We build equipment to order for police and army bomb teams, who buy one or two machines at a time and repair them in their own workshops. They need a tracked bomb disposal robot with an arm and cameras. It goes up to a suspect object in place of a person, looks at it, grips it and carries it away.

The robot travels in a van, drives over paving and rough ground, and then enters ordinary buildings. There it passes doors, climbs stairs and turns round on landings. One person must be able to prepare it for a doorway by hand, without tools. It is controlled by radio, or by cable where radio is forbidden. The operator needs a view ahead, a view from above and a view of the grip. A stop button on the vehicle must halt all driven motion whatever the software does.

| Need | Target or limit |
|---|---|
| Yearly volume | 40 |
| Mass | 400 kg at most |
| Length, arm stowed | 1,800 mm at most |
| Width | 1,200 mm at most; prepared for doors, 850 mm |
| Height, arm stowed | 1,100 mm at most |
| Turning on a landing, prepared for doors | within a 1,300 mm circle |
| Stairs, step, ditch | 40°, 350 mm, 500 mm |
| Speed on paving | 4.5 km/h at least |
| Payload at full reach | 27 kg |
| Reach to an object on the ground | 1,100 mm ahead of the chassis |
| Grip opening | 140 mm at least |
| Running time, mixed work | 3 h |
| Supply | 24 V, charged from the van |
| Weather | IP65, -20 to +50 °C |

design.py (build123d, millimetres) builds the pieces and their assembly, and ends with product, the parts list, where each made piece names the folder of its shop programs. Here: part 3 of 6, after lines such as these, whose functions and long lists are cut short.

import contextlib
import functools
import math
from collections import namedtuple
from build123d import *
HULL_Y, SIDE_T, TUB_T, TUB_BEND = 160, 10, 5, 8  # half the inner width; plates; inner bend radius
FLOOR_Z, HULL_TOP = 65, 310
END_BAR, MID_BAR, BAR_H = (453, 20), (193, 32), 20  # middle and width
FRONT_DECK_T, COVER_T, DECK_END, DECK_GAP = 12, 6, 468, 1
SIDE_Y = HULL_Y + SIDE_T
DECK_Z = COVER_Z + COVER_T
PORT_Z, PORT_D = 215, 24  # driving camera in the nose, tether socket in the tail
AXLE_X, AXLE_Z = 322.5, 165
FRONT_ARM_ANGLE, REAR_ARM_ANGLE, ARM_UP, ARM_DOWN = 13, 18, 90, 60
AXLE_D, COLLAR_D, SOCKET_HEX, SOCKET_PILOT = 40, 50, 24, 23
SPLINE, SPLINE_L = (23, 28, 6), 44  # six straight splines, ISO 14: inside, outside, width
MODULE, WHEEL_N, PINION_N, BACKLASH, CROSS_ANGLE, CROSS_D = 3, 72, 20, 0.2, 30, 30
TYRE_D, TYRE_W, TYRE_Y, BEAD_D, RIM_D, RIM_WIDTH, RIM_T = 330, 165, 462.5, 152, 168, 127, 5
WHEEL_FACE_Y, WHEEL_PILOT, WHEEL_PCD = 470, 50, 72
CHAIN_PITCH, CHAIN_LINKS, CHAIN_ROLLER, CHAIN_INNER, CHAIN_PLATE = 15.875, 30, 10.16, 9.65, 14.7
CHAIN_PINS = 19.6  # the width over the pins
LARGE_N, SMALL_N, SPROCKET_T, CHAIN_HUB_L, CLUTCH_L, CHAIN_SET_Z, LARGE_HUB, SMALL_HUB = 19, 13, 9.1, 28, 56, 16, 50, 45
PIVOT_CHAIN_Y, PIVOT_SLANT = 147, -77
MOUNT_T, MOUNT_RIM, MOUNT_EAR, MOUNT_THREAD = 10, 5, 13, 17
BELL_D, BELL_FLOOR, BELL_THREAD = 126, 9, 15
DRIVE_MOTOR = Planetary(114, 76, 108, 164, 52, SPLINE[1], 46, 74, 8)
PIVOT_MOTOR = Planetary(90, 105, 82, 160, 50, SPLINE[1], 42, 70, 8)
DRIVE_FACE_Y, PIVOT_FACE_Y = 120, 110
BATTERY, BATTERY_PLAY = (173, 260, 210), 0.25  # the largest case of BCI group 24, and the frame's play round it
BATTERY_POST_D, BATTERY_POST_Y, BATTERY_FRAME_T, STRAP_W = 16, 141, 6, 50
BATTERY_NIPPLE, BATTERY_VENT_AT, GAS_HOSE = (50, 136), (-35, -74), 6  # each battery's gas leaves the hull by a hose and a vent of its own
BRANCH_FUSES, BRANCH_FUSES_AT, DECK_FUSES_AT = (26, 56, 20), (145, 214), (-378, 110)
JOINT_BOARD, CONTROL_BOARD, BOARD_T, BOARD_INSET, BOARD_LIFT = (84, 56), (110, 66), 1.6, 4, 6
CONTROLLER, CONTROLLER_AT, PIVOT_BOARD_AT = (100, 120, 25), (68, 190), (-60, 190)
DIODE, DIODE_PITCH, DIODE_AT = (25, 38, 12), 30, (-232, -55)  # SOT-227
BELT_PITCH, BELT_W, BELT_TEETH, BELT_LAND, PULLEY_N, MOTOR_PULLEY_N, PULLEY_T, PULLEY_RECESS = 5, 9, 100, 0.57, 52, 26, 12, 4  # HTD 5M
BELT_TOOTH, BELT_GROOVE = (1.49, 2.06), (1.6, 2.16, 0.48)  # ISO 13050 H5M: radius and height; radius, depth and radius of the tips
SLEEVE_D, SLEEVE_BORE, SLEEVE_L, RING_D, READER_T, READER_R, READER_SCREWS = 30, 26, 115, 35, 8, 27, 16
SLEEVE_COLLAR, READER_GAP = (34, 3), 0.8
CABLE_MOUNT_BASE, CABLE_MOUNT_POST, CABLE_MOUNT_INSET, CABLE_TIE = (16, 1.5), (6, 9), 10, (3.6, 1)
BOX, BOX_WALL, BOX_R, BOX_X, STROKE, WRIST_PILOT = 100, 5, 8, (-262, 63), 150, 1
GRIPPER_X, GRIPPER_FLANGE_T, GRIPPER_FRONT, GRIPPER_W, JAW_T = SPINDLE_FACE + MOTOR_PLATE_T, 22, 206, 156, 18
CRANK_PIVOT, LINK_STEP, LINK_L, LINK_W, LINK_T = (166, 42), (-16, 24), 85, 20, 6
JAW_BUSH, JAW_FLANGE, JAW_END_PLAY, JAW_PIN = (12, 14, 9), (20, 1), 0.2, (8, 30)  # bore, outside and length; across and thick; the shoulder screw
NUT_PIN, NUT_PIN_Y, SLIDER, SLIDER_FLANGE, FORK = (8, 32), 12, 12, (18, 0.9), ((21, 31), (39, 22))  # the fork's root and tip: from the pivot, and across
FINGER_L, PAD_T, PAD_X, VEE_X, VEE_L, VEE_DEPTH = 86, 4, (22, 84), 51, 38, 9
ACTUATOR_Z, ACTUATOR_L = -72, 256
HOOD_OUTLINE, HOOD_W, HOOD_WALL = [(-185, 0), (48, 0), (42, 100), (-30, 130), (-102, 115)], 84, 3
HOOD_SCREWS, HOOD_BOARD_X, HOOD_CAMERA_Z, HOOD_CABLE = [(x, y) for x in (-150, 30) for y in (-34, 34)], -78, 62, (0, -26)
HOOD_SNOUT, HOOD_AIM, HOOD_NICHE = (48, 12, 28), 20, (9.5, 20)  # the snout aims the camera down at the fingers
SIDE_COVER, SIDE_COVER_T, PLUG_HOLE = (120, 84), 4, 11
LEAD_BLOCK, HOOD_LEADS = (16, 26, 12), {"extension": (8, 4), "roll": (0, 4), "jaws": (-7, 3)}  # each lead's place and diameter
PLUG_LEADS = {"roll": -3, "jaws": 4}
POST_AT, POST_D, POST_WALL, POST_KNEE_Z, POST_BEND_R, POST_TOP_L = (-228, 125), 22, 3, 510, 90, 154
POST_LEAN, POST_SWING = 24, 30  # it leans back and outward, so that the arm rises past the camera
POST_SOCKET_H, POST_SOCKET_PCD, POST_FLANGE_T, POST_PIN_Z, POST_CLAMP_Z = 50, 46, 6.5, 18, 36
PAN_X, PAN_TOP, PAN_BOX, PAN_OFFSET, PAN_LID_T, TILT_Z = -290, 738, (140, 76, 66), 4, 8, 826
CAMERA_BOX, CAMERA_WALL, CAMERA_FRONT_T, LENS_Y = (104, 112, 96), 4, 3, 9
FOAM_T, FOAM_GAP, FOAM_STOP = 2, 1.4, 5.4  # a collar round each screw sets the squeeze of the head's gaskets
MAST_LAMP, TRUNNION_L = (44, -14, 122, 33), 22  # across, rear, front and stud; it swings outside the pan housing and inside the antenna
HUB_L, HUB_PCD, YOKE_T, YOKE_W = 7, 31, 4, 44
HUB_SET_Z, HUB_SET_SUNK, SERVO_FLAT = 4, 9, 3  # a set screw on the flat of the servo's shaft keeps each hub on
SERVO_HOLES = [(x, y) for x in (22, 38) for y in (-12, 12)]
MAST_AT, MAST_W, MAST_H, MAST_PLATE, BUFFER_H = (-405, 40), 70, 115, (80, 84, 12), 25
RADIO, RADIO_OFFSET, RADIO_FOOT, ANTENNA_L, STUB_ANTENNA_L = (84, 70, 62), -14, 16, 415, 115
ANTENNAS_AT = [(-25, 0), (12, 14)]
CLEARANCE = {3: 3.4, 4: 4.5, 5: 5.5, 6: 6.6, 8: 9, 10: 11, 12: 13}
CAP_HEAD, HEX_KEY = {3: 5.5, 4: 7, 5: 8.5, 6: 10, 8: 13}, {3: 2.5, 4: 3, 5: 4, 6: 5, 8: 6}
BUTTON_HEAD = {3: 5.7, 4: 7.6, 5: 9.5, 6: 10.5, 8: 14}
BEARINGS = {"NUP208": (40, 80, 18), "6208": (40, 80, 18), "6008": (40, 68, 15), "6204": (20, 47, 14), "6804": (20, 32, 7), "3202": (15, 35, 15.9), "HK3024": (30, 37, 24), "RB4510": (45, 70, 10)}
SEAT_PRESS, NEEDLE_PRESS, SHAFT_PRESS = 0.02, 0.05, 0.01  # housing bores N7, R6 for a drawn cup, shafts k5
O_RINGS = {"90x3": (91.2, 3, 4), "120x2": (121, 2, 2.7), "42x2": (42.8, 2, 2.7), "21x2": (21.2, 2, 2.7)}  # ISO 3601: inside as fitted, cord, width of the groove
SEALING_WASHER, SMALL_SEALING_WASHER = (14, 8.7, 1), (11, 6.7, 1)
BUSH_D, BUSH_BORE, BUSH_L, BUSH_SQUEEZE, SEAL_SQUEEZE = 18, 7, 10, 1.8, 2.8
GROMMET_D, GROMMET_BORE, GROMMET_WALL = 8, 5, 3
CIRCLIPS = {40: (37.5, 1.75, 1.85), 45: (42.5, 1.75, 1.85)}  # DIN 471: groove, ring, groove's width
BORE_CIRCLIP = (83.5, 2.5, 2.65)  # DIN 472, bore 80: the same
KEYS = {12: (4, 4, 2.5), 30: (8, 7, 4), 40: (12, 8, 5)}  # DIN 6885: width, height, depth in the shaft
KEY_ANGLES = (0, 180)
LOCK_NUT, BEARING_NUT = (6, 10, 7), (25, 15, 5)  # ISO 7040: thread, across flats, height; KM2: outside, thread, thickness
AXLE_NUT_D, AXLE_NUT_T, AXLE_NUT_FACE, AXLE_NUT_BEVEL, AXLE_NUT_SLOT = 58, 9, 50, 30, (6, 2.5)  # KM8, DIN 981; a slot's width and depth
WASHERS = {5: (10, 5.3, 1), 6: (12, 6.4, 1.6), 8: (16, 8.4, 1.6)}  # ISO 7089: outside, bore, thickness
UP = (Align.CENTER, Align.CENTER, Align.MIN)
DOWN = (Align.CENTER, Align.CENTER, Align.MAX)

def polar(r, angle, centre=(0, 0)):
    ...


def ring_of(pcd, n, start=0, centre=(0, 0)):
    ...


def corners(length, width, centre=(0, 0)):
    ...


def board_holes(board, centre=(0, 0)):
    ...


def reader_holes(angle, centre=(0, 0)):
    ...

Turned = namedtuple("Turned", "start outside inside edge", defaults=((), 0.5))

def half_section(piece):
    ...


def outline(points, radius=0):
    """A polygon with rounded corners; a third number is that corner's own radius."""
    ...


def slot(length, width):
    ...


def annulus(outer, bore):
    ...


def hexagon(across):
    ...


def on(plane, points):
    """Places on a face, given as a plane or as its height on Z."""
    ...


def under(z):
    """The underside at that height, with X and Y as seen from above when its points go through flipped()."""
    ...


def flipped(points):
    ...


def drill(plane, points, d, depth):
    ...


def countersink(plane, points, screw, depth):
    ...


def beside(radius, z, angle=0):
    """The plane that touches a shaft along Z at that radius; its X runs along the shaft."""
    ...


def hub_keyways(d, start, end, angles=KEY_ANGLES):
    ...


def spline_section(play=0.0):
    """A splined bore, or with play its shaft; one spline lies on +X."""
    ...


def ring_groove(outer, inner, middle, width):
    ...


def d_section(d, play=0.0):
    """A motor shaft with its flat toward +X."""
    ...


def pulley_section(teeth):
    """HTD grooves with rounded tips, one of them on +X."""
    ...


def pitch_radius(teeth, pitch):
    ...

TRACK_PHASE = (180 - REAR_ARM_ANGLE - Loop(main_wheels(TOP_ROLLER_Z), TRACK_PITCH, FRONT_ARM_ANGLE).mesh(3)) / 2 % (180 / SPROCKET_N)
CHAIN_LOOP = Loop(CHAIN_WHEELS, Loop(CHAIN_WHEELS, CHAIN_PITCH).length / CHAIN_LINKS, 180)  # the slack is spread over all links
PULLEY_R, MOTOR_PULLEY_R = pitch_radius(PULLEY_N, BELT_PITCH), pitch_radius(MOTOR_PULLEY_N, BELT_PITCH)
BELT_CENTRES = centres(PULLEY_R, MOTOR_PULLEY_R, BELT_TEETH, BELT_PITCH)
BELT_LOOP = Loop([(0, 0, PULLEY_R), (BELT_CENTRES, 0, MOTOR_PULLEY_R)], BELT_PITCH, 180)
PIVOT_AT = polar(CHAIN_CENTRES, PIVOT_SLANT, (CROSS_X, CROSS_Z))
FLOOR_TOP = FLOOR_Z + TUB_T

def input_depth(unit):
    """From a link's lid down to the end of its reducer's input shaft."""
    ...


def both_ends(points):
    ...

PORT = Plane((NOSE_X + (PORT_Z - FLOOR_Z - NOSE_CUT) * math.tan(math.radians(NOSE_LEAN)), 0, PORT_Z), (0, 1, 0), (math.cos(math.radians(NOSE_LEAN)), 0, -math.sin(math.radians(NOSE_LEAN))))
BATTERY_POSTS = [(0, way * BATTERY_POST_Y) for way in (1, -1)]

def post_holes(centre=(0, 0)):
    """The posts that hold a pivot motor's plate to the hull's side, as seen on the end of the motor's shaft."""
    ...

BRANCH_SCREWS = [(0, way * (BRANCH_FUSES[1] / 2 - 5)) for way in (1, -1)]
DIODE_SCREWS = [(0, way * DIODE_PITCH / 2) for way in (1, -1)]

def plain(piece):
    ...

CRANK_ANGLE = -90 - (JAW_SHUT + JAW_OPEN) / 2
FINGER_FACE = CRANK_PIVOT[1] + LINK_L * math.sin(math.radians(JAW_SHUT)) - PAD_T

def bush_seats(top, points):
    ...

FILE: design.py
def fork_slot(stock=0.0):
    (root, _), (tip, _) = FORK
    return Rot(0, 0, CRANK_ANGLE) * outline(corners(tip + 6 - root - 2 * stock, SLIDER + 0.1 - 2 * stock, ((root + tip + 6) / 2, 0)), 2.5)


def link_blank(crank, stock=0.0):
    with BuildSketch() as sketch:
        with Locations((LINK_L / 2, 0)):
            SlotCenterToCenter(LINK_L, LINK_W)
        if crank:
            prong = [(0, LINK_W / 2 - 1, 0), *((along, across / 2, radius) for (along, across), radius in zip(FORK, (12, 2)))]
            add(Rot(0, 0, CRANK_ANGLE) * outline(prong + [(x, -y, r) for x, y, r in prong[::-1]]))
            fillet(vertices().sort_by_distance((LINK_W / 3, -LINK_W / 2, 0))[0], 6)
            add(fork_slot(stock), mode=Mode.SUBTRACT)
    return sketch.face()


def jaw_link(crank):
    with BuildPart() as link:  # one lies on each face of body and finger, so that no pivot cocks
        extrude(link_blank(crank), LINK_T, dir=(0, 0, 1))
        drill(LINK_T, [(0, 0), (LINK_L, 0)], JAW_PIN[0] + 0.03, LINK_T)
    return link.part


def make_jaw_crank():
    return jaw_link(True)


def make_jaw_link():
    return jaw_link(False)


def grip_line(y):
    """A vee between two flats: it holds a pipe or a handle by its form."""
    return [(VEE_X - VEE_L / 2, y, 4), (VEE_X, y + VEE_DEPTH, 6), (VEE_X + VEE_L / 2, y, 4)]


FINGER_PIVOTS = [(0, 0), LINK_STEP]


def finger_outline():
    x, y = LINK_STEP
    face = [(PAD_X[0] - 3, -FINGER_FACE, 3), *grip_line(-FINGER_FACE), (FINGER_L, -FINGER_FACE, 2)]
    return outline([(-10, -11, 10), *face, (FINGER_L, 10 - FINGER_FACE, 5), (VEE_X + 6, 0, 20), (20, 12, 30), (x + 5, y + 17, 11), (x - 16, y + 3, 11)])


def make_finger():
    with BuildPart() as finger:
        extrude(finger_outline(), JAW_T)
        bush_seats(JAW_T, FINGER_PIVOTS)
    return finger.part


def make_finger_pad():
    back, front = ([(PAD_X[0], y), *grip_line(y), (PAD_X[1], y)] for y in (0, -PAD_T))
    with BuildPart() as pad:
        extrude(outline(front + back[::-1]), JAW_T)
    return pad.part


HOOD_FRONT_LEAN = math.atan2(HOOD_OUTLINE[1][0] - HOOD_OUTLINE[2][0], HOOD_OUTLINE[2][1])
HOOD_PORT = Plane((HOOD_OUTLINE[1][0] - HOOD_CAMERA_Z * math.tan(HOOD_FRONT_LEAN) + HOOD_SNOUT[1], 0, HOOD_CAMERA_Z), (0, 1, 0), (math.cos(math.radians(HOOD_AIM)), 0, -math.sin(math.radians(HOOD_AIM))))
HOOD_SLOPE = Vector(HOOD_OUTLINE[2][0] - HOOD_OUTLINE[3][0], 0, HOOD_OUTLINE[2][1] - HOOD_OUTLINE[3][1])
HOOD_ROOF = Plane(Vector(HOOD_OUTLINE[3][0], 0, HOOD_OUTLINE[3][1]) + HOOD_SLOPE / 2, HOOD_SLOPE, (-HOOD_SLOPE.Z, 0, HOOD_SLOPE.X))
HOOD_EAR = 6


def hood_body(inset):
    with BuildSketch() as side:
        add(outline(HOOD_OUTLINE))
        if inset:
            offset(amount=-inset, kind=Kind.INTERSECTION)
        fillet(side.vertices().sort_by(Axis.Y)[2:], 24 - inset)
    with BuildPart() as body:
        extrude(Plane.XZ * side.face(), HOOD_W / 2 - inset, both=True)
        fillet([e for e in body.edges() if abs(e.center().Y) > 1 and e.center().Z > inset + 1], 12 - inset)
        if inset:
            extrude(body.faces().sort_by(Axis.Z)[0], inset)
    return body.part


def make_arm_camera_hood():
    niches = [(x, y * 1.15) for x, y in HOOD_SCREWS]
    with BuildPart() as room:
        add(hood_body(HOOD_WALL))
        with on(0, niches):
            Box(*(size + 2 * HOOD_WALL for size in HOOD_NICHE), 150, align=UP, mode=Mode.SUBTRACT)
        with on(HOOD_PORT.offset(-HOOD_WALL), [(0, 0)]):
            Cylinder(HOOD_SNOUT[0] / 2 - HOOD_WALL, HOOD_SNOUT[2], align=DOWN)
    with BuildPart() as hood:
        add(hood_body(0))
        with on(HOOD_PORT, [(0, 0)]):
            Cylinder(HOOD_SNOUT[0] / 2, HOOD_SNOUT[2], align=DOWN)
        add(room.part, mode=Mode.SUBTRACT)
        with on(HOOD_EAR, niches):  # for the screws, walled off from the inside
            Box(*HOOD_NICHE, 150, align=UP, mode=Mode.SUBTRACT)
        drill(HOOD_EAR, HOOD_SCREWS, CLEARANCE[4], HOOD_EAR)
        drill(HOOD_PORT, [(0, 0)], PORT_D + 0.5, HOOD_WALL + 1)
        drill(HOOD_ROOF, [(0, 0)], CLEARANCE[10], HOOD_WALL + 1)
        with Locations((HOOD_OUTLINE[0][0], 0, 0)):  # the leads of the ram and its actuator leave here
            Box(50, *LEAD_BLOCK[1:], align=UP, mode=Mode.SUBTRACT)
    return hood.part


# ---------------------------------------------------------------- camera mast and radio mast
POST_FOOT, POST_PIN_HOLE = 4, 6.2
POST_SOCKET = Turned(0, [(58, POST_FLANGE_T), (34, POST_SOCKET_H)], [(BUSH_D + 0.5, POST_FOOT), (POST_D + 0.2, POST_SOCKET_H)])
POST_SEAL = (O_RINGS["21x2"][0] + 2 * O_RINGS["21x2"][1], POST_D - 1, POST_SOCKET_H - 5, O_RINGS["21x2"][2])
POST_STRAIGHT = POST_KNEE_Z - DECK_Z - POST_FOOT
POST_KNEE_END = polar(POST_BEND_R, POST_LEAN, (-POST_BEND_R, POST_STRAIGHT))
POST_END = polar(POST_TOP_L, 90 + POST_LEAN, POST_KNEE_END)
POST_FRAME = Pos(*POST_AT, DECK_Z + POST_FOOT) * Rot(0, 0, -POST_SWING)
POST_TOP = POST_FRAME * Pos(POST_END[0], 0, POST_END[1]) * Rot(0, -POST_LEAN, 0)
PAN_FRAME, TILT_FRAME = (Pos(PAN_X, POST_TOP.position.Y, z) for z in (PAN_TOP - PAN_LID_T, TILT_Z))
PAN_SCREWS = corners(PAN_BOX[0] - 20, PAN_BOX[1] - 20, (PAN_OFFSET, 0))
CAMERA_HUB = Turned(-BEARINGS["6804"][2], [(20 + SHAFT_PRESS, 0), (23, 1), (40, HUB_L)], [(6, HUB_L)], 0.3)
HUB_SET = beside(CAMERA_HUB.outside[-1][0] / 2, HUB_SET_Z)
HUB_SET_DEPTH = HUB_SET.origin.X - SERVO_FLAT
YOKE_Y, YOKE_H = CAMERA_BOX[1] / 2 + HUB_L, TILT_Z - PAN_TOP - HUB_L
TRUNNION = Turned(0, [(16, TRUNNION_L)], [(10.5, TRUNNION_L)])
CAMERA_SCREWS = corners(CAMERA_BOX[1] - 14, CAMERA_BOX[2] - 14)
CAMERA_MOUTH = Plane.YZ.offset(CAMERA_BOX[0] / 2 - CAMERA_FRONT_T)
CAMERA_NEAR, CAMERA_FAR = Plane((0, -CAMERA_BOX[1] / 2, 0), (-1, 0, 0), (0, -1, 0)), Plane((0, CAMERA_BOX[1] / 2, 0), (1, 0, 0), (0, 1, 0))
CAMERA_REAR = Plane((-CAMERA_BOX[0] / 2, LENS_Y, 0), (0, 1, 0), (-1, 0, 0))
BLOCK_SCREWS = [(0, -18), (0, 18)]
PAN_OUTLET = Plane((PAN_OFFSET - PAN_BOX[0] / 2, 0, -30), (0, 1, 0), (-1, 0, 0))
CAMERA_INLET = Plane((-CAMERA_BOX[0] / 2 + CAMERA_WALL - GROMMET_WALL, 0, 34), (0, 1, 0), (-1, 0, 0))
PAN_BOSS, CAMERA_BOSS = 8, 5
GLUED_SEAT = 32.04  # a press fit would creep in PA12


def make_post_socket():
    with BuildPart() as socket:
        revolve(half_section(POST_SOCKET), Axis.Z)
        drill(POST_FLANGE_T, ring_of(POST_SOCKET_PCD, 3, 180), CLEARANCE[5], POST_FLANGE_T)
        drill(beside(17, 0, 90), [(POST_PIN_Z, 0), (POST_CLAMP_Z, 0)], 6, 8)
        ring_groove(*POST_SEAL)
    return socket.part


def make_camera_post():
    with BuildPart() as post:
        with BuildLine(Plane.XZ) as path:
            Line((0, 0), (0, POST_STRAIGHT))
            TangentArc((0, POST_STRAIGHT), POST_KNEE_END, tangent=(0, 1))
            Line(POST_KNEE_END, POST_END)
        with BuildSketch():
            Circle(POST_D / 2)
            Circle(POST_D / 2 - POST_WALL, mode=Mode.SUBTRACT)
        sweep(path=path.line)
        drill(beside(POST_D / 2, POST_PIN_Z - POST_FOOT, 90 + POST_SWING), [(0, 0)], POST_PIN_HOLE, POST_D / 2)  # a set screw stands in it, so that the post can't turn
    return post.part


def pan_outline(inset=0):
    return outline(corners(PAN_BOX[0] - 2 * inset, PAN_BOX[1] - 2 * inset, (PAN_OFFSET, 0)), 14 - inset)


def camera_outline(inset=0):
    return outline(corners(CAMERA_BOX[1] - 2 * inset, CAMERA_BOX[2] - 2 * inset), 10 - inset)


def foam_gasket(shape, width, holes, boss_r):
    with BuildPart() as seal:  # closed-cell foam
        with BuildSketch():
            add(shape())
            add(shape(width), mode=Mode.SUBTRACT)
            with Locations(*holes):
                Circle(boss_r)
        extrude(amount=FOAM_T)
        drill(FOAM_T, holes, FOAM_STOP + 0.2, FOAM_T)
    return seal.part


def make_pan_gasket():
    return foam_gasket(pan_outline, 6, PAN_SCREWS, PAN_BOSS)


def make_camera_gasket():
    return foam_gasket(camera_outline, 5, CAMERA_SCREWS, CAMERA_BOSS)


def make_pan_housing():
    height = PAN_BOX[2]
    socket = Plane(PAN_FRAME.inverse() * POST_TOP * Rot(180, 0, 0))
    with BuildPart() as housing:
        extrude(Pos(0, 0, -FOAM_GAP) * pan_outline(), FOAM_GAP - height)
        fillet(housing.faces().sort_by(Axis.Z)[0].edges(), 9)
        extrude(pan_outline(3), 18 - height, mode=Mode.SUBTRACT)
        with on(-FOAM_GAP, PAN_SCREWS):
            Cylinder(PAN_BOSS, height - 16, align=DOWN)
            Cylinder(FOAM_STOP / 2, FOAM_GAP, align=UP)
        with Locations(socket.offset(-3)):
            Cylinder(POST_D / 2 + 4, 31, align=UP)
        drill(socket.offset(40), [(0, 0)], POST_D + 0.3, 40)
        drill(socket, [(0, 0)], POST_D - 2 * POST_WALL, 12)
        drill(0, PAN_SCREWS, 2.2, 14)
        drill(PAN_OUTLET, [(0, 0)], GROMMET_D, GROMMET_WALL + 1)
    return housing.part


def make_pan_lid():
    with BuildPart() as plate:
        extrude(pan_outline(), PAN_LID_T)
        drill(PAN_LID_T, [(0, 0)], 32 - SEAT_PRESS, BEARINGS["6804"][2])
        drill(PAN_LID_T, [(0, 0)], 28, PAN_LID_T)
        countersink(PAN_LID_T, SERVO_HOLES, 3, PAN_LID_T)
        drill(PAN_LID_T, PAN_SCREWS, CLEARANCE[3], PAN_LID_T)
    return plate.part


def make_camera_hub():
    with BuildPart() as hub:
        revolve(half_section(CAMERA_HUB), Axis.Z)
        extrude(d_section(8, 0.03), HUB_L, both=True, mode=Mode.SUBTRACT)
        drill(HUB_L, ring_of(HUB_PCD, 4, 45), 4, HUB_L)
        drill(HUB_SET, [(0, 0)], CLEARANCE[3], HUB_SET_SUNK)
        drill(HUB_SET, [(0, 0)], 3, HUB_SET_DEPTH + 1)
    return hub.part


def make_yoke():
    y, t, top = YOKE_Y, YOKE_T, YOKE_H + YOKE_W / 2
    with BuildPart() as yoke:
        extrude(Plane.YZ * outline(both_ends([(y + t, 0, 2 * t), (y + t, top), (y, top), (y, t, t)])), YOKE_W / 2, both=True)
        extrude(Plane.XZ * outline([(-YOKE_W / 2, 0), (YOKE_W / 2, 0), (YOKE_W / 2, top, 18), (-YOKE_W / 2, top, 18)]), y + t, both=True, mode=Mode.INTERSECT)
        drill(t, ring_of(HUB_PCD, 4, 45), CLEARANCE[4], t)
        drill(Plane.XZ.offset(y + t), ring_of(HUB_PCD, 4, 45, (0, YOKE_H)), CLEARANCE[4], t)
        drill(Plane.XZ.offset(-y), [(0, YOKE_H)], 16.1, t)
    return yoke.part


def make_trunnion():
    return plain(TRUNNION)


def make_camera_housing():
    length, width, height = CAMERA_BOX
    with BuildPart() as housing:
        extrude(CAMERA_MOUTH.offset(-FOAM_GAP) * camera_outline(), CAMERA_FRONT_T + FOAM_GAP - length)
        fillet(housing.faces().sort_by(Axis.X)[0].edges(), 7)
        room = corners(width - PAN_LID_T - CAMERA_WALL, height - 2 * CAMERA_WALL, ((PAN_LID_T - CAMERA_WALL) / 2, 0))
        extrude(CAMERA_MOUTH * outline(room, 8), CAMERA_FRONT_T + CAMERA_WALL - length, mode=Mode.SUBTRACT)
        with on(CAMERA_MOUTH.offset(-FOAM_GAP), CAMERA_SCREWS):
            Cylinder(CAMERA_BOSS, length - 12, align=DOWN)
            Cylinder(FOAM_STOP / 2, FOAM_GAP, align=UP)
        drill(CAMERA_MOUTH, CAMERA_SCREWS, 2.2, 14)
        drill(CAMERA_NEAR, [(0, 0)], GLUED_SEAT, BEARINGS["6804"][2])
        drill(CAMERA_NEAR, [(0, 0)], 28, PAN_LID_T)
        countersink(CAMERA_NEAR, SERVO_HOLES, 3, PAN_LID_T)
        drill(CAMERA_FAR, [(0, 0)], 10.5, CAMERA_WALL)
        drill(CAMERA_REAR, BLOCK_SCREWS, CLEARANCE[3], CAMERA_WALL)
        drill(CAMERA_INLET, [(0, 0)], GROMMET_D, GROMMET_WALL)
        drill(CAMERA_INLET.offset(CAMERA_WALL), [(0, 0)], GROMMET_D + 4, CAMERA_WALL)
    return housing.part


def make_camera_front():
    with BuildPart() as plate:
        extrude(camera_outline(), CAMERA_FRONT_T)
        drill(CAMERA_FRONT_T, [(LENS_Y, 0)], 38, CAMERA_FRONT_T)
        drill(CAMERA_FRONT_T, CAMERA_SCREWS, CLEARANCE[3], CAMERA_FRONT_T)
    return plate.part


def make_mast_column():
    with BuildPart() as column:
        with BuildSketch():
            RectangleRounded(MAST_W, MAST_W, 8)
            RectangleRounded(MAST_W - 8, MAST_W - 8, 4, mode=Mode.SUBTRACT)
        extrude(amount=MAST_H)
    return column.part


def make_mast_plate():
    with BuildPart() as plate:
        extrude(outline(corners(*MAST_PLATE[:2], (2, 0)), 10), MAST_PLATE[2])
        drill(MAST_PLATE[2], [(0, 0)], 8, MAST_PLATE[2])
    return plate.part


def circuit_board(size):
    with BuildPart() as board:
        extrude(outline(corners(*size)), BOARD_T)
        drill(BOARD_T, board_holes(size), 3.2, BOARD_T)
    return board.part


def make_joint_board():
    return circuit_board(JOINT_BOARD)


def make_track_arm_board():
    return circuit_board(JOINT_BOARD)


def make_stop_board():
    return circuit_board(JOINT_BOARD)


def make_hand_board():
    return circuit_board(CONTROL_BOARD)


def make_control_board():
    return circuit_board(CONTROL_BOARD)


# ---------------------------------------------------------------- bought parts
def hex_socket(top, across, depth):
    extrude(Pos(0, 0, top) * hexagon(across), -depth, mode=Mode.SUBTRACT)

def make_screw(size):
    """ISO4762 cap, ISO7380 button, ISO10642 countersunk and ISO4026 set screws, and pan-head screws for plastics."""
    kind, numbers = size.split()
    d, length = (float(v) for v in numbers.lstrip("M").split("x"))
    with BuildPart() as screw:
        Cylinder(d / 2, length, align=DOWN)
        if kind == "ISO4762":
            Cylinder(CAP_HEAD[d] / 2, d, align=UP)
            hex_socket(d, HEX_KEY[d], 0.55 * d)
        elif kind == "ISO7380":
            Cylinder(BUTTON_HEAD[d] / 2, 0.12 * d, align=UP)
            with Locations((0, 0, 0.12 * d)):
                Cone(BUTTON_HEAD[d] / 2, 0.5 * d, 0.43 * d, align=UP)
            hex_socket(0.55 * d, 0.62 * d, 0.35 * d)
        elif kind == "ISO10642":
            Cone(d / 2, 1.12 * d, 0.62 * d, align=DOWN)
            hex_socket(0, 0.62 * d, 0.35 * d)
        elif kind == "ISO4026":
            hex_socket(0, d / 2, 0.4 * d)
        else:
            Cylinder(2.8, 2.4, align=UP)
            for turn in (0, 90):
                with Locations((0, 0, 2.4)):
                    Box(3, 0.7, 1.4, rotation=(0, 0, turn), align=DOWN, mode=Mode.SUBTRACT)
    return screw.part


def make_ring(outer, bore, length, edge=0.0):
    return plain(Turned(0, [(outer, length)], [(bore, length)] if bore else (), edge))


def make_o_ring(size):
    inside, cord, _ = O_RINGS[size]
    with BuildPart() as ring:
        Torus((inside + cord) / 2, cord / 2)
    return ring.part


def make_bearing_ring(name, inner):
    bore, outer, width = BEARINGS[name]
    split, edge = bore + (0.4 if name in ("RB4510", "6008") else 0.27) * (outer - bore), 0.2 if outer - bore < 15 else 0.5
    if name in ("6008", "6204", "6208"):  # only the balls hold their outer rings along the axis; they are drawn as a rib
        rows = lambda d, gap: [(d, width / 3 - gap), (d + 5, 2 * width / 3 + gap), (d, width)]
        return plain(Turned(0, rows(split, 0), [(bore, width)], edge) if inner else Turned(0, [(outer, width)], rows(split + 0.2, 0.02), edge))
    return make_ring(split, bore, width, edge) if inner else make_ring(outer, split + 0.2, width, edge)


def make_circlip(d):
    groove, thick, _ = CIRCLIPS[d]
    with BuildPart() as clip:
        with BuildSketch():
            with Locations((0, 0.015 * d)):
                Circle(groove / 2 + 1 + 0.07 * d)
            Circle(groove / 2, mode=Mode.SUBTRACT)
            Rectangle(0.13 * d, d, align=(Align.CENTER, Align.MAX), mode=Mode.SUBTRACT)
        extrude(amount=thick)
    return clip.part


def make_key(d, length):
    with BuildPart() as key:
        with BuildSketch():
            SlotOverall(length, KEYS[d][0])
        extrude(amount=KEYS[d][1])
    return key.part


def make_nut(d, across, thick):
    with BuildPart() as nut:
        with BuildSketch():
            RegularPolygon(across / 2, 6, major_radius=False)
            Circle(d / 2, mode=Mode.SUBTRACT)
        extrude(amount=thick)
    return nut.part


def make_shoulder_screw():
    """The underside of its head lies on z = 0."""
    d, length = JAW_PIN
    with BuildPart() as screw:
        revolve(half_section(Turned(-length - 11, [(6, -length - 2.6), (4.6, -length), (d, 0), (13, 5.5)], (), 0.2)), Axis.Z)
        hex_socket(5.5, 4, 3.3)
    return screw.part


def make_jaw_bush():
    bore, outside, length = JAW_BUSH
    return plain(Turned(JAW_FLANGE[1] - length, [(outside, 0), JAW_FLANGE], [(bore, JAW_FLANGE[1])], 0.2))


def make_bearing_nut():
    with BuildPart() as nut:
        add(make_ring(*BEARING_NUT, 0.5))
        with PolarLocations(BEARING_NUT[0] / 2, 4):  # for the hook spanner
            Box(4, 4, BEARING_NUT[2], align=UP, mode=Mode.SUBTRACT)
    return nut.part


def make_axle_nut():
    """Its bevelled face lies on z = 0, and bears on the inner ring alone."""
    bevel = (AXLE_NUT_D - AXLE_NUT_FACE) / 2 * math.tan(math.radians(AXLE_NUT_BEVEL))
    with BuildPart() as nut:
        revolve(half_section(Turned(0, [(AXLE_NUT_D, bevel, AXLE_NUT_FACE), (AXLE_NUT_D, AXLE_NUT_T)], [(AXLE_D, AXLE_NUT_T)], 0)), Axis.Z)
        with PolarLocations(AXLE_NUT_D / 2, 4):  # for the spanner
            Box(2 * AXLE_NUT_SLOT[1], AXLE_NUT_SLOT[0], AXLE_NUT_T, align=UP, mode=Mode.SUBTRACT)
    return nut.part


def make_bore_circlip():
    groove, thick, _ = BORE_CIRCLIP
    with BuildPart() as clip:
        with BuildSketch():
            Circle(groove / 2)
            with Locations((0, -1.4)):
                Circle(groove / 2 - 5.6, mode=Mode.SUBTRACT)
            Rectangle(10, groove, align=(Align.CENTER, Align.MAX), mode=Mode.SUBTRACT)
        extrude(amount=thick)
    return clip.part


def make_tyre():
    r, bead, half = TYRE_D / 2, BEAD_D / 2, TYRE_W / 2
    carcass = [(bead, RIM_WIDTH / 2), (RIM_D / 2 + 1, RIM_WIDTH / 2), (RIM_D / 2 + 20, half, 25), (r, half, 42)]
    hollow = [(r - 11, half - 8, 32), (RIM_D / 2 + 22, half - 8, 18), (RIM_D / 2 + 3, RIM_WIDTH / 2 - 10), (bead, RIM_WIDTH / 2 - 10)]
    mirror_z = lambda points: [(p[0], -p[1], *p[2:]) for p in points[::-1]]
    with BuildPart() as tyre:
        revolve(Plane.XZ * outline(carcass + mirror_z(carcass) + mirror_z(hollow) + hollow), Axis.Z)
        for z in (-33, -11, 11, 33):  # tread
            revolve(Plane.XZ * outline(corners(8, 4, (r, z))), Axis.Z, mode=Mode.SUBTRACT)
    return tyre.part


def make_rim():
    half, web = RIM_WIDTH / 2, WHEEL_FACE_Y - TYRE_Y
    with BuildPart() as rim:
        revolve(half_section(Turned(-half - 5, [(RIM_D, -half), (BEAD_D, half), (RIM_D, half + 5)], [(BEAD_D - 8, web), (WHEEL_PILOT, web + RIM_T), (BEAD_D - 26, web + 22), (BEAD_D - 8, half + 5)], 0)), Axis.Z)
        fillet(rim.faces().sort_by(Axis.Z)[-1].edges(), 3)
        drill(web + RIM_T, ring_of(WHEEL_PCD, 4, 45), CLEARANCE[8], RIM_T)
        with Locations((BEAD_D / 2 - 11, 0, web + 22)):  # valve
            Cylinder(4, 22, align=UP)
    return rim.part


KNOB_STUD = 210


def make_wheel_knob():
    with BuildPart() as knob:
        with BuildSketch(Plane.XY.offset(20)):
            Circle(31.5)
            with PolarLocations(37, 7):
                Circle(11, mode=Mode.SUBTRACT)
        extrude(amount=18)
        Cylinder(13, 20, align=UP)
        Cylinder(6, KNOB_STUD - 1, align=DOWN)
    return knob.part


def make_chain():
    pins = [CHAIN_LOOP.point(k * CHAIN_LOOP.pitch) for k in range(CHAIN_LINKS)]
    with BuildSketch() as plates:
        for out, mode in ((5.5, Mode.ADD), (-5.5, Mode.SUBTRACT)):
            Polygon(*[CHAIN_LOOP.point(k * CHAIN_LOOP.pitch, out) for k in range(CHAIN_LINKS)], align=None, mode=mode)
        with Locations(*pins):
            Circle(CHAIN_PLATE / 2)
    with BuildPart() as chain:
        for way in (1, -1):
            extrude(Pos(0, 0, way * CHAIN_INNER / 2) * plates.sketch, 3.4, dir=(0, 0, way))
        with Locations(*pins):
            Cylinder(CHAIN_ROLLER / 2, CHAIN_INNER + 1)
            Cylinder(2.5, CHAIN_PINS)
    return chain.part


def chain_wheel(teeth, hub, length):
    """Teeth about z = 0 with a gap on +X; the hub points to +Z."""
    r, seat = pitch_radius(teeth, CHAIN_PITCH), CHAIN_ROLLER / 2 + 0.5
    with BuildPart() as wheel:
        with BuildSketch():
            Circle(r + 3.5)
            with PolarLocations(r, teeth):
                Circle(seat, mode=Mode.SUBTRACT)
                Polygon(polar(seat, 115), polar(seat, -115), (6, -9), (6, 9), align=None, mode=Mode.SUBTRACT)
        extrude(amount=SPROCKET_T / 2, both=True)
        Cylinder(hub / 2, length - SPROCKET_T / 2, align=UP)
    return wheel.part


def make_small_chain_wheel():
    with BuildPart() as wheel:
        add(chain_wheel(SMALL_N, SMALL_HUB, CHAIN_HUB_L))
        extrude(spline_section(), CHAIN_HUB_L, both=True, mode=Mode.SUBTRACT)
        drill(beside(SMALL_HUB / 2, CHAIN_SET_Z, 180), [(0, 0)], 6, SMALL_HUB / 2)
    return wheel.part


CLUTCH_SET_Z = 36


def make_slip_clutch():
    with BuildPart() as clutch:
        add(chain_wheel(LARGE_N, LARGE_HUB, CLUTCH_L))
        with Locations((0, 0, SPROCKET_T / 2)):  # friction lining and disc spring
            add(make_ring(74, LARGE_HUB - 4, 5, 1))
        with Locations((0, 0, SPROCKET_T / 2 + 5)):  # setting nut
            add(make_nut(LARGE_HUB - 4, 58, 6))
        drill(CLUTCH_L, [(0, 0)], CROSS_D, 2 * CLUTCH_L)
        hub_keyways(CROSS_D, -SPROCKET_T, CLUTCH_L)
        drill(beside(LARGE_HUB / 2, CLUTCH_SET_Z, 90), [(0, 0)], 6, LARGE_HUB / 2)
    return clutch.part


def make_gear_motor(m):
    """Planetary gearbox, motor, and the cap over brake and encoder; the face lies on z = 0."""
    end = -m.gear - m.can
    with BuildPart() as motor:
        revolve(half_section(Turned(end, [(round(0.88 * m.can_d), end + m.can / 4), (m.can_d, -m.gear - 2), (m.d - 2, -m.gear), (m.d, 0), (m.boss, 2.5)], [(0, -10), *[(m.shaft + 4.2, -5)] * (m.shaft == SPLINE[1]), (m.shaft + 0.2, 2.5)], 0.4)), Axis.Z)
        drill(0, ring_of(m.pcd, 4, 45), m.screw, 2 * m.screw)
        if m.d > 60:  # socket for power, brake and encoder
            with Locations(beside(m.can_d / 2 - 4, -m.gear - 50)):
                Box(36, 30, 18, align=UP)
    return motor.part


def make_gear_motor_shaft(m):
    with BuildPart() as shaft:
        if m.shaft == SPLINE[1]:
            Cylinder(m.shaft / 2, 9.8, align=DOWN)
            extrude(spline_section(0.05), m.shaft_l)
            revolve(half_section(Turned(-9.8, [(m.shaft, m.shaft_l)], (), 1)), Axis.Z, mode=Mode.INTERSECT)
            revolve(half_section(Turned(-9.8, [(m.shaft + 4, -5.2)])), Axis.Z)  # its collar lies behind the gearbox's bearing
        elif m.shaft in KEYS:
            revolve(half_section(Turned(-9.8, [(m.shaft, m.shaft_l)])), Axis.Z)
            width, high, deep = KEYS[m.shaft]
            extrude(beside(m.shaft / 2 - deep, m.shaft_l - 13) * slot(20, width), high)
        else:
            Cylinder(m.shaft / 2, 9.8, align=DOWN)
            extrude(d_section(m.shaft), m.shaft_l)
    return shaft.part


def make_reducer_housing(u):
    with BuildPart() as case:
        revolve(half_section(Turned(-u.depth, [(u.body, 0), (u.od, u.flange), (u.body, u.face - 3)], [(u.shaft + 0.9, 2), (u.out + 0.9, u.face - 3)], 0.8)), Axis.Z)
        drill(u.flange, ring_of(u.pcd, u.n), CLEARANCE[u.screw], u.flange)
    return case.part


def make_reducer_output(u):
    with BuildPart() as disc:
        revolve(half_section(Turned(2.3, [(u.out, u.face)], [(u.shaft + 0.9, u.face)])), Axis.Z)
        drill(u.face, ring_of(u.out_pcd, 12), u.out_screw, 1.5 * u.out_screw)
    return disc.part


def make_reducer_input(u):
    low = u.face + 1 - u.length
    with BuildPart() as shaft:  # ends just under the output face
        revolve(half_section(Turned(low, [(u.stub, -u.depth - 0.4), (u.shaft, u.face - 0.5)], [(u.bore, u.face - 0.5)])), Axis.Z)
        drill(under(low), ring_of(u.stub_pcd, 6), 4, 4.5)
    return shaft.part


def make_worm_motor(w):
    """The gearbox hangs from z = 0; the motor with brake and encoder points to +Y."""
    with BuildPart() as motor:
        extrude(outline([(w.half, -w.half, 14), (w.half, w.half, 14), (-w.offset - w.can_d / 2, w.half, 2), (-w.offset - w.can_d / 2, -w.half, 10)]), -w.high)
        with Locations(Plane((-w.offset, w.half, -w.high / 2), (1, 0, 0), (0, 1, 0))):
            add(plain(Turned(0, [(w.can_d - 1, w.can - 32), (w.can_d - 4, w.can)], (), 0.8)))
        drill(0, corners(w.holes, w.holes), 5, 10)
        drill(under(-w.high), [(0, 0)], 10.2, 12)
    return motor.part


def belt_depth(unit):
    return input_depth(unit) - PULLEY_RECESS + PULLEY_T / 2


def make_worm_motor_shaft(w, unit):
    with BuildPart() as shaft:
        with Locations((0, 0, -w.high)):
            Cylinder(5, 11.8, align=UP)
        extrude(Pos(0, 0, -w.high) * d_section(10), w.high - belt_depth(unit) - 14)
    return shaft.part


def make_motor_pulley():
    r = MOTOR_PULLEY_R - BELT_LAND
    with BuildPart() as pulley:
        extrude(pulley_section(MOTOR_PULLEY_N), BELT_W / 2 + 1, both=True)
        with Locations((0, 0, BELT_W / 2 + 1.5), (0, 0, -BELT_W / 2 - 1.5)):
            Cylinder(r + 3.5, 1)
        with Locations((0, 0, -BELT_W / 2 - 2)):
            Cylinder(13, 8, align=DOWN)
        extrude(d_section(10, 0.02), 20, both=True, mode=Mode.SUBTRACT)
        drill(beside(13, -10.5), [(0, 0)], 4, 10)
    return pulley.part


def make_belt():
    lean, back, far = math.degrees(BELT_LOOP.leaves[1]) % 360, 1.2, (BELT_CENTRES, 0)
    large, small = PULLEY_R + back, MOTOR_PULLEY_R + back
    with BuildLine() as outside:
        ThreePointArc(polar(large, lean), (-large, 0), polar(large, -lean))
        Line(polar(large, -lean), polar(small, -lean, far))
        ThreePointArc(polar(small, -lean, far), polar(small, 0, far), polar(small, lean, far))
        Line(polar(small, lean, far), polar(large, lean))
    with BuildPart() as belt:
        extrude(Pos(0, 0, -BELT_W / 2) * Face(outside.wire(), [BELT_LOOP.toothed(BELT_LAND, BELT_TOOTH[0] - 0.1, BELT_TOOTH[1])]), BELT_W, dir=(0, 0, 1))
    return belt.part


def make_encoder_reader():
    with BuildPart() as reader:
        extrude(outline([(RING_D / 2 + READER_GAP, -13), (READER_R + 8, -13), (READER_R + 8, 13), (RING_D / 2 + READER_GAP, 13)], 2), READER_T)
        drill(READER_T, reader_holes(0), 3, READER_T)
    return reader.part


def make_battery():
    with BuildPart() as battery:
        extrude(outline(corners(BATTERY[0] - 0.5, BATTERY[1]), 8), BATTERY[2])
        with on(BATTERY[2], [(20, -100), (20, 100)]):
            Cylinder(9, 14, align=UP)
        with Locations((-30, 0, BATTERY[2])):  # carrying strap, lying flat
            Box(20, 150, 6, align=UP)
            Box(20, 120, 3.5, align=UP, mode=Mode.SUBTRACT)
        with on(BATTERY[2] - 20, [BATTERY_NIPPLE]):  # elbow on the lid's gas channel
            Box(10, 2 * (BATTERY_NIPPLE[1] - BATTERY[1] / 2) + 2, 10, align=UP)
            Cylinder(GAS_HOSE / 2, 18, align=UP)
    return battery.part


def make_drive_controller():
    length, width, height = CONTROLLER
    with BuildPart() as controller:
        extrude(outline(corners(length, width), 4), 5)
        extrude(outline(corners(length - 8, width - 26), 4), height)
        drill(5, corners(length - 20, width - 12), CLEARANCE[5], 5)
    return controller.part


def make_contactor():
    with BuildPart() as contactor:
        with BuildSketch():
            SlotOverall(82, 22)
        extrude(amount=5)
        Cylinder(26, 50, align=UP)
        with on(50, [(0, -13), (0, 13)]):
            Cylinder(4, 14, align=UP)
        drill(5, [(-33, 0), (33, 0)], CLEARANCE[5], 5)
    return contactor.part


def make_bypass_diode():
    width, length, height = DIODE
    with BuildPart() as diode:
        extrude(outline(corners(width, length), 6), 2)
        extrude(outline(corners(width, DIODE_PITCH - 9), 2), height - 3)
        with on(height - 3, corners(width / 2, width / 2)):  # terminals
            Cylinder(3.5, 3, align=UP)
        drill(2, DIODE_SCREWS, CLEARANCE[4], 2)
    return diode.part


def make_fuse_holder():
    with BuildPart() as holder:
        extrude(outline(corners(28, 86), 5), 5)
        extrude(outline(corners(28, 58), 3), 22)
        with on(22, [(0, -18), (0, 18)]):
            Cylinder(4, 14, align=UP)
        drill(5, [(0, -36), (0, 36)], CLEARANCE[5], 5)
    return holder.part


def make_branch_fuses():
    """The fuses pull out toward the battery cover."""
    width, length, height = BRANCH_FUSES
    with BuildPart() as holder:
        extrude(outline(corners(width, length), 4), 4)
        extrude(outline(corners(width, length - 20), 3), height)
        drill(4, BRANCH_SCREWS, CLEARANCE[4], 4)
    return holder.part


def panel_part(head, neck, behind):
    """What stands in one panel hole: (diameter, end) steps above the panel, and its threaded neck below."""
    return plain(Turned(-behind, [(neck, 0), *head], (), 0.8))


def make_stop_button():
    return panel_part([(30, 11), (22, 20), (40, 39)], 22, 47)


def make_isolator():
    with BuildPart() as switch:
        add(panel_part([(44, 14), (26, 22)], 22, 45))
        extrude(Pos(0, 0, 22) * slot(46, 12), 16)
    return switch.part


def make_panel_socket():
    return panel_part([(34, 5), (26, 14), (30, 30)], PORT_D, 24)


def make_charging_socket():
    return panel_part([(34, 5), (28, 14), (32, 30)], PORT_D, 24)


def make_bullet_camera():
    with BuildPart() as camera:
        add(panel_part([(32, 12)], PORT_D, 34))
        drill(12, [(0, 0)], 20, 3)
    return camera.part


def make_cable_bush():
    return plain(Turned(-BUSH_L, [(BUSH_D + BUSH_SQUEEZE, 0), (BUSH_D + 5, 2)], [(BUSH_BORE, 2)], 0.5))


def make_cable_seal():
    return make_ring(SLEEVE_BORE + SEAL_SQUEEZE, BUSH_BORE, 12, 1.5)


def make_hole_plug():
    return plain(Turned(1 - BOX_WALL, [(PLUG_HOLE + 0.3, 0), (PLUG_HOLE + 4, 1.5)], (), 0.4))


def make_grommet():
    return plain(Turned(-GROMMET_WALL - 1.5, [(GROMMET_D + 2, -GROMMET_WALL), (GROMMET_D + 0.2, 0), (GROMMET_D + 3, 1.5)], [(GROMMET_BORE, 1.5)], 0.3))


def make_cable_mount(height, d):
    """Its base lies on z = 0, and the cable runs along X through its tie."""
    width, thick = CABLE_TIE
    with BuildPart() as holder:
        Cylinder(CABLE_MOUNT_BASE[0] / 2, CABLE_MOUNT_BASE[1], align=UP)
        Box(*CABLE_MOUNT_POST, height - thick / 4, align=UP)
        extrude(Plane.YZ * Pos(0, height + d / 2) * annulus(d + 2 * thick, d), width / 2, both=True)
    return holder.part


def make_lead_block():
    length, width, height = LEAD_BLOCK
    with BuildPart() as block:
        Box(length, width + 0.6, height + 0.6, align=(Align.MIN, Align.CENTER, Align.MIN))
        for y, d in HOOD_LEADS.values():
            drill(Plane.YZ.offset(length), [(y, height / 2)], d, length)
    return block.part


def make_tube_plug():
    inside = BOX - 2 * BOX_WALL
    with BuildPart() as plug:
        extrude(outline(corners(BOX, BOX), BOX_R), -4)
        extrude(outline(corners(inside - 3, inside - 3), 2), 18)
        for z in (4, 9, 14):  # ribs
            extrude(Pos(0, 0, z) * outline(corners(inside + 0.6, inside + 0.6), BOX_R - BOX_WALL + 0.3), 1.5)
        extrude(outline(corners(inside - 9, inside - 9), 2), 18, mode=Mode.SUBTRACT)
        for name, y in PLUG_LEADS.items():
            drill(0, [(0, -y)], HOOD_LEADS[name][1], 4)
    return plug.part


def make_gland():
    with BuildPart() as gland:
        add(plain(Turned(-COVER_T, [(12, 0), (14, 20)], [(6.5, 20)])))
        add(make_nut(6.5, 16, 5))
        with Locations((0, 0, 8)):
            add(make_nut(6.5, 16, 8))
    return gland.part


def make_speaker():
    with BuildPart() as speaker:
        add(plain(Turned(-16, [(10, 0), (24, 12)])))
        with Locations(Plane((0, 26, 41), (1, 0, 0), (0, -1, 0))):
            add(plain(Turned(0, [(56, 14), (66, 56)], [(0, 52), (56, 56)], 2)))
    return speaker.part


def make_lamp(d, rear, front, stud):
    """A barrel along X on a hollow M10 stud that points to -Z."""
    with BuildPart() as lamp:
        add(plain(Turned(-stud, [(10, 0), (18, 8)], [(5, 4), (0, 8)], 0.3)))
        with Locations(Plane((rear, 0, d / 2 + 3), (0, 1, 0), (1, 0, 0))):
            add(plain(Turned(0, [(d - 4, front - rear - 30), (d, front - rear)], [(0, front - rear - 4), (d - 8, front - rear)], 1.5)))
    return lamp.part


def make_servo():
    with BuildPart() as servo:
        extrude(outline([(-15, -18), (44, -18), (44, 18), (-15, 18)], 4), -32)
        drill(0, SERVO_HOLES, 3, 6)
        drill(0, [(0, 0)], 8.2, 8)
    return servo.part


def make_servo_shaft():
    with BuildPart() as shaft:
        Cylinder(4, 7.8, align=DOWN)
        extrude(d_section(8), PAN_LID_T + HUB_L - 1)
    return shaft.part


def make_zoom_camera():
    with BuildPart() as camera:
        extrude(outline(corners(46, 54), 3), -60)
        with Locations((0, 0, -60)):
            Cylinder(20, 32, align=DOWN)
        drill(0, BLOCK_SCREWS, 3, 6)
    return camera.part


def make_actuator():
    """Rear face on z = 0, the rod along +Z, the motor beside it."""
    with BuildPart() as case:
        extrude(Pos(17, 0) * slot(72, 38), 32)
        Cylinder(16, ACTUATOR_L - 24, align=UP)
        with Locations((35, 0, 0)):
            Cylinder(17, 95, align=UP)
        drill(ACTUATOR_L - 24, [(0, 0)], 20.2, ACTUATOR_L - 24 - 34)
        drill(under(0), [(0, 0)], 8, 14)
    return case.part


def make_actuator_rod():
    with BuildPart() as rod:
        revolve(half_section(Turned(35, [(20, ACTUATOR_L)])), Axis.Z)
        drill(ACTUATOR_L, [(0, 0)], 8, 16)
    return rod.part


def make_buffer():
    return plain(Turned(-MAST_PLATE[2], [(8, 0), (40, 3), (36, BUFFER_H - 3), (40, BUFFER_H), (8, BUFFER_H + 12)], (), 0.4))


def make_radio():
    length, width, height = RADIO
    with BuildPart() as radio:
        extrude(Pos(RADIO_OFFSET, 0, RADIO_FOOT) * outline(corners(length, width), 8), height)
        fillet(radio.faces().sort_by(Axis.Z)[-1].edges(), 4)
        Cylinder(17, RADIO_FOOT, align=UP)
        with Locations(Plane((RADIO_OFFSET - length / 2, 0, RADIO_FOOT + height - 22), (0, 1, 0), (-1, 0, 0))):  # plug of its cable
            add(plain(Turned(0, [(26, 8), (34, 34)], (), 2)))
        drill(under(0), [(0, 0)], 8, 14)
        drill(RADIO_FOOT + height, ANTENNAS_AT, 8, 12)
    return radio.part


def make_antenna(d, length):
    return plain(Turned(-10, [(8, 0), (d + 4, 24), (d, length)], (), 1))


def make_standoff():
    with BuildPart() as standoff:
        add(make_nut(3, 5.5, BOARD_LIFT))
        Cylinder(1.5, 1, align=UP)
        Cylinder(1.5, 4, align=DOWN)
    return standoff.part


def make_vent():
    with BuildPart() as vent:
        add(panel_part([(15, 9)], 12, COVER_T))
        extrude(hexagon(17), 4)
    return vent.part


VENT_BARB = (9, 20)  # how far below the cover it lies, and its length


def make_battery_vent():
    """A bulkhead elbow: its neck goes up through the cover, and its barb points to +X."""
    with BuildPart() as vent:
        add(panel_part([(12, VENT_BARB[0] + 5)], 12, COVER_T + 6))
        extrude(hexagon(17), 4)
        with Locations(beside(0, VENT_BARB[0])):
            Cylinder(GAS_HOSE / 2, VENT_BARB[1], align=UP)
    return vent.part


def make_flame_arrester():
    """A cap over a sintered disc, with openings in its side."""
    with BuildPart() as cap:
        add(plain(Turned(0, [(20, 11)], [(12, 8), (0, 11)], 0.8)))
        with PolarLocations(10, 6):
            with Locations((0, 0, 7)):
                Box(3, 5, 2, mode=Mode.SUBTRACT)
    return cap.part


# ---------------------------------------------------------------- putting it together
PLACES, BODIES, JOINS, JOINTS, COUPLES, LOOPS, DRIVES, ORDER = {}, {"hull": []}, [], [], [], [], [], [[]]
SCREW_KINDS = {"Cap": "ISO4762", "Button": "ISO7380", "Countersunk": "ISO10642", "Set": "ISO4026", "Tapping": "TAPPING"}
WORLD, FLIP, OUT_OF_HULL = Location(), Rot(180, 0, 0), Vector(0, 0, 300)
ENDS, SIDES = {1: "front", -1: "rear"}, {-1: "right", 1: "left"}


def across(x, z, y=0, angle=0, side=-1):
    """A frame whose Z points across the vehicle, to that side, and whose X rises from straight ahead by angle."""
    return Plane((x, y, z), (polar(1, angle)[0], 0, polar(1, angle)[1]), (0, side, 0)).location


def lift(z, angle=0):
    return Pos(0, 0, z) * Rot(0, 0, angle)


def point(frame, *local):
    return [round(v, 9) + 0.0 for v in (frame * Pos(*local)).position] if local else point(frame, 0, 0, 0)


def way(frame, local=(0, 0, 1)):
    return [round(v, 12) + 0.0 for v in (frame * Pos(*local)).position - frame.position]


def fit(piece, place, body):
    PLACES.setdefault(piece, []).append(place)
    BODIES.setdefault(body, []).append(copy := f"{piece}-{len(PLACES[piece])}")
    return copy


def put(copies, frame=WORLD, *moves, **how):
    """A step of the order. The moves lead from the place outward: a length along the frame's Z, a step in the frame, or a Vector in the world."""
    path = [list(move) if isinstance(move, Vector) else way(frame, move if isinstance(move, tuple) else (0, 0, move)) for move in moves]
    if len(path) == 1:
        how |= {"from": [round(v, 5) for v in Vector(path[0]).normalized()], "travel": round(Vector(path[0]).length, 1)}
    ORDER[-1].append({"put": copies, **({"path": path} if len(path) > 1 else {}), **how})


def mount(piece, place, body, *moves, **how):
    put([copy := fit(piece, place, body)], place, *moves, **how)
    return copy


def mount_all(piece, frame, points, body, *moves):
    put(copies := [fit(piece, frame * Pos(*p), body) for p in points], frame, *moves)
    return copies


def mount_unit(parts, frame, *moves):
    put(copies := [fit(*part) for part in parts], frame, *moves)
    return copies


@contextlib.contextmanager
def group(name, frame, *moves):
    ORDER.append([])
    yield
    built = ORDER.pop()
    ORDER[-1].append({"group": name, "steps": built})
    put([f"@{name}"], frame, *moves)


def join(how, first, *others):
    JOINS.extend([first, other, how] for other in others)


def screws(kind, size, frame, points, body, *moves):
    """Screws whose heads bear on the frame's XY plane."""
    # All are set with threadlocker, which also seals those that pass through a wall; those of the reducers are 12.9; neither is listed
    return mount_all(f"{kind} screw {size}", frame, points, body, *(moves or [float(size.split("x")[1]) + 15]))


def screws_below(kind, size, frame, points, body, *moves):
    return screws(kind, size, frame * FLIP, flipped(points), body, *moves)


def washers_and_screws(kind, size, frame, points, body):
    d = int(size[1:].split("x")[0])
    mount_all(f"Washer M{d}", frame, points, body, 20)
    screws(kind, size, frame * lift(WASHERS[d][2]), points, body)


def set_screw(size, frame, tip, z, angle, body, *moves):
    screws("Set", size, frame * beside(tip + float(size.split("x")[1]), z, angle).location, [(0, 0)], body, *moves)


def bearing(name, place, outer_body, inner_body, travel):
    return mount_unit([(f"Bearing {name} outer ring", place, outer_body), (f"Bearing {name} inner ring", place, inner_body)], place, travel)


def keys(shaft, frame, body, d, z, length, *moves):
    # Keyways are P9, a light drive fit; key and keyway are drawn alike
    for angle in KEY_ANGLES:
        join("press", shaft, mount(f"Key {KEYS[d][0]}x{length}", frame * beside(d / 2 - KEYS[d][2], z, angle).location, body, *moves or [12]))


def sealed_screws_below(size, frame, points, *moves):
    """M8 screws through the hull's wall, each on a sealing washer."""
    mount_all("Sealing washer", frame * FLIP, flipped(points), "hull", *moves)
    screws_below("Cap", size, frame * lift(-SEALING_WASHER[2]), points, "hull", *moves)


def lay_track(piece, place, body):
    """The endless track is laid round its wheels, which then slide onto their shafts together."""
    put([cord := fit(f"{piece} cord", place, body)], in_place="wound")
    put([belt := fit(piece, place, body)], in_place="wound")
    join("overmould", belt, cord)
    return belt


def board(piece, size, frame, body):
    mount_all("Standoff", frame, board_holes(size), body, 15)
    mount(piece, frame * lift(BOARD_LIFT), body, 30)
    screws("Button", "M3x6", frame * lift(BOARD_LIFT + BOARD_T), board_holes(size), body)


def panel_mount(piece, frame, thickness, nut, body, depth, *moves):
    mount(piece, frame, body, depth + 5)
    mount(nut, frame * lift(-thickness) * FLIP, body, depth - thickness + 2, *moves)


def joint(name, parent, frame, limits=None, kind="hinge", body=None, **more):
    JOINTS.append({"name": name, "type": kind, "on": parent, "moves": body or name, "at": point(frame), "axis": way(frame), **({"range": limits} if limits else {}), **more})


def couple(follower, driver, between, **how):
    COUPLES.append({"follows": follower, "drive": driver, "between": between, **how})


def drive(name, motor, rated, peak, speed):
    # Extension, jaws, pan and tilt have no spring brake: their screw or worm locks itself
    DRIVES.append({"joint": name, "by": motor, "rated": rated, "peak": peak, "speed": speed, "brake": True})


def in_step(angle, teeth, gap):
    """Of a keyed shaft's positions, tooth by tooth, the one at which its chain wheel has a gap at that angle."""
    return min((angle + 360 * k / teeth for k in range(teeth)), key=lambda a: abs(math.remainder(a - gap, 360 / LARGE_N)))


def at_end(end, angle=None):
    """The rear half of the chassis is the front half turned about: that turn, or what it makes of an angle."""
    return Rot(0, 0, 90 - 90 * end) if angle is None else 90 + end * (angle - 90)


ARM_ANGLE = {1: FRONT_ARM_ANGLE, -1: 180 - REAR_ARM_ANGLE}
AXLE_ANGLE = {end: ARM_ANGLE[end] + end * TRACK_PHASE for end in ENDS}
MESH_ANGLE = {end: at_end(end, 180 - CROSS_ANGLE) for end in ENDS}
PINION_ANGLE = {end: in_step(MESH_ANGLE[end] + 180 - (ARM_ANGLE[end] - MESH_ANGLE[end]) * WHEEL_N / PINION_N + 180 / PINION_N, PINION_N, at_end(end, PIVOT_SLANT + 180)) for end in ENDS}


PIVOT_BOARD = across(*PIVOT_BOARD_AT, -HULL_Y, -90, 1)

def fit_hull():
    tub = mount("Hull tub", WORLD, "hull")
    join("weld", frame := mount("Battery frame", lift(FLOOR_TOP), "hull", 300), tub, *mount_all("Battery post", lift(FLOOR_TOP + BATTERY_FRAME_T), BATTERY_POSTS, "hull", 30))
    walls = [mount("Hull side", at_end(end) * across(0, 0, -HULL_Y), "hull", 50) for end in ENDS]
    join("weld", tub, *walls)
    for piece, (x, _) in (("End bar", END_BAR), ("Middle bar", MID_BAR)):
        for bar in mount_all(piece, lift(HULL_TOP), [(x, 0), (-x, 0)], "hull", 50):
            join("weld", bar, *walls, *[tub] * (piece == "End bar"))
    for end, piece, depth in ((1, "Bullet camera", 34), (-1, "Panel socket", 24)):
        panel_mount(piece, at_end(end) * PORT.location, TUB_T, "Panel nut M24", "hull", depth, 70, OUT_OF_HULL)
    for end in ENDS:
        wall = at_end(end) * across(*CONTROLLER_AT, -HULL_Y, 0, 1)
        mount("Drive controller", wall, "hull", 60, OUT_OF_HULL)
        screws("Cap", "M5x12", wall * lift(5), corners(CONTROLLER[0] - 20, CONTROLLER[1] - 12), "hull", 45, OUT_OF_HULL)
        board("Track arm board", JOINT_BOARD, at_end(end) * PIVOT_BOARD, "hull")
        mount("Branch fuses", fuses := at_end(end) * across(*BRANCH_FUSES_AT, -HULL_Y, 0, 1), "hull", 60, OUT_OF_HULL)
        screws("Cap", "M4x10", fuses * lift(4), BRANCH_SCREWS, "hull", 45, OUT_OF_HULL)


def fit_pivot_motor(end):
    """The gear motor on its plate and posts, with its chain wheel."""
    body, turn = f"{ENDS[end]} pivot motor", at_end(end)
    plate, case, shaft = (turn * across(*PIVOT_AT, PIVOT_FACE_Y, angle, 1) for angle in (180, 90, PIVOT_SLANT + CHAIN_LOOP.mesh(1)))
    wheel = shaft * lift(PIVOT_CHAIN_Y - PIVOT_FACE_Y) * FLIP
    with group(body, turn, (50, 0, 10), 280):
        mount("Pivot motor plate", plate, "hull")
        mount_all("Pivot post", plate * lift(MOUNT_T), post_holes(), "hull", 20)
        screws_below("Countersunk", "M8x25", plate, post_holes(), "hull")
        motor = mount_unit([("Pivot motor", case, "hull"), ("Pivot motor shaft", shaft, body)], case, -60)
        screws("Countersunk", "M8x25", plate * lift(MOUNT_T), ring_of(PIVOT_MOTOR.pcd, 4, 45), "hull")
        put([pinion := fit("Small chain wheel", wheel, body)], shaft, 45)
        set_screw("M6x8", wheel, SPLINE[1] / 2 - 0.05, CHAIN_SET_Z, 180, body)
    screws("Countersunk", "M8x25", plate * lift(SIDE_Y - PIVOT_FACE_Y), post_holes(), "hull")
    joint(body, "hull", shaft)
    return motor, pinion


def fit_drive_motor(end):
    """It lies between the two axles of its end of the hull, and its splined shaft enters one of them."""
    body, fixed, frame = f"{ENDS[end]} {SIDES[-end]} axle", at_end(end) * across(AXLE_X, AXLE_Z), across(end * AXLE_X, AXLE_Z, 0, AXLE_ANGLE[end], -end)
    with group(f"{ENDS[end]} drive motor", fixed, (6, 0, 0), -10, OUT_OF_HULL):
        mount("Drive motor bell", fixed, "hull")  # its rim is bedded in flange sealant; that isn't drawn
        motor = mount_unit([("Drive motor", fixed * lift(DRIVE_FACE_Y), "hull"), ("Drive motor shaft", frame * lift(DRIVE_FACE_Y), body)], fixed, -60)
        screws("Countersunk", "M8x20", fixed * lift(DRIVE_FACE_Y + BELL_FLOOR), ring_of(DRIVE_MOTOR.pcd, 4, 45), "hull", 60)
    drive(body, motor, 150, 300, 85 * 6)
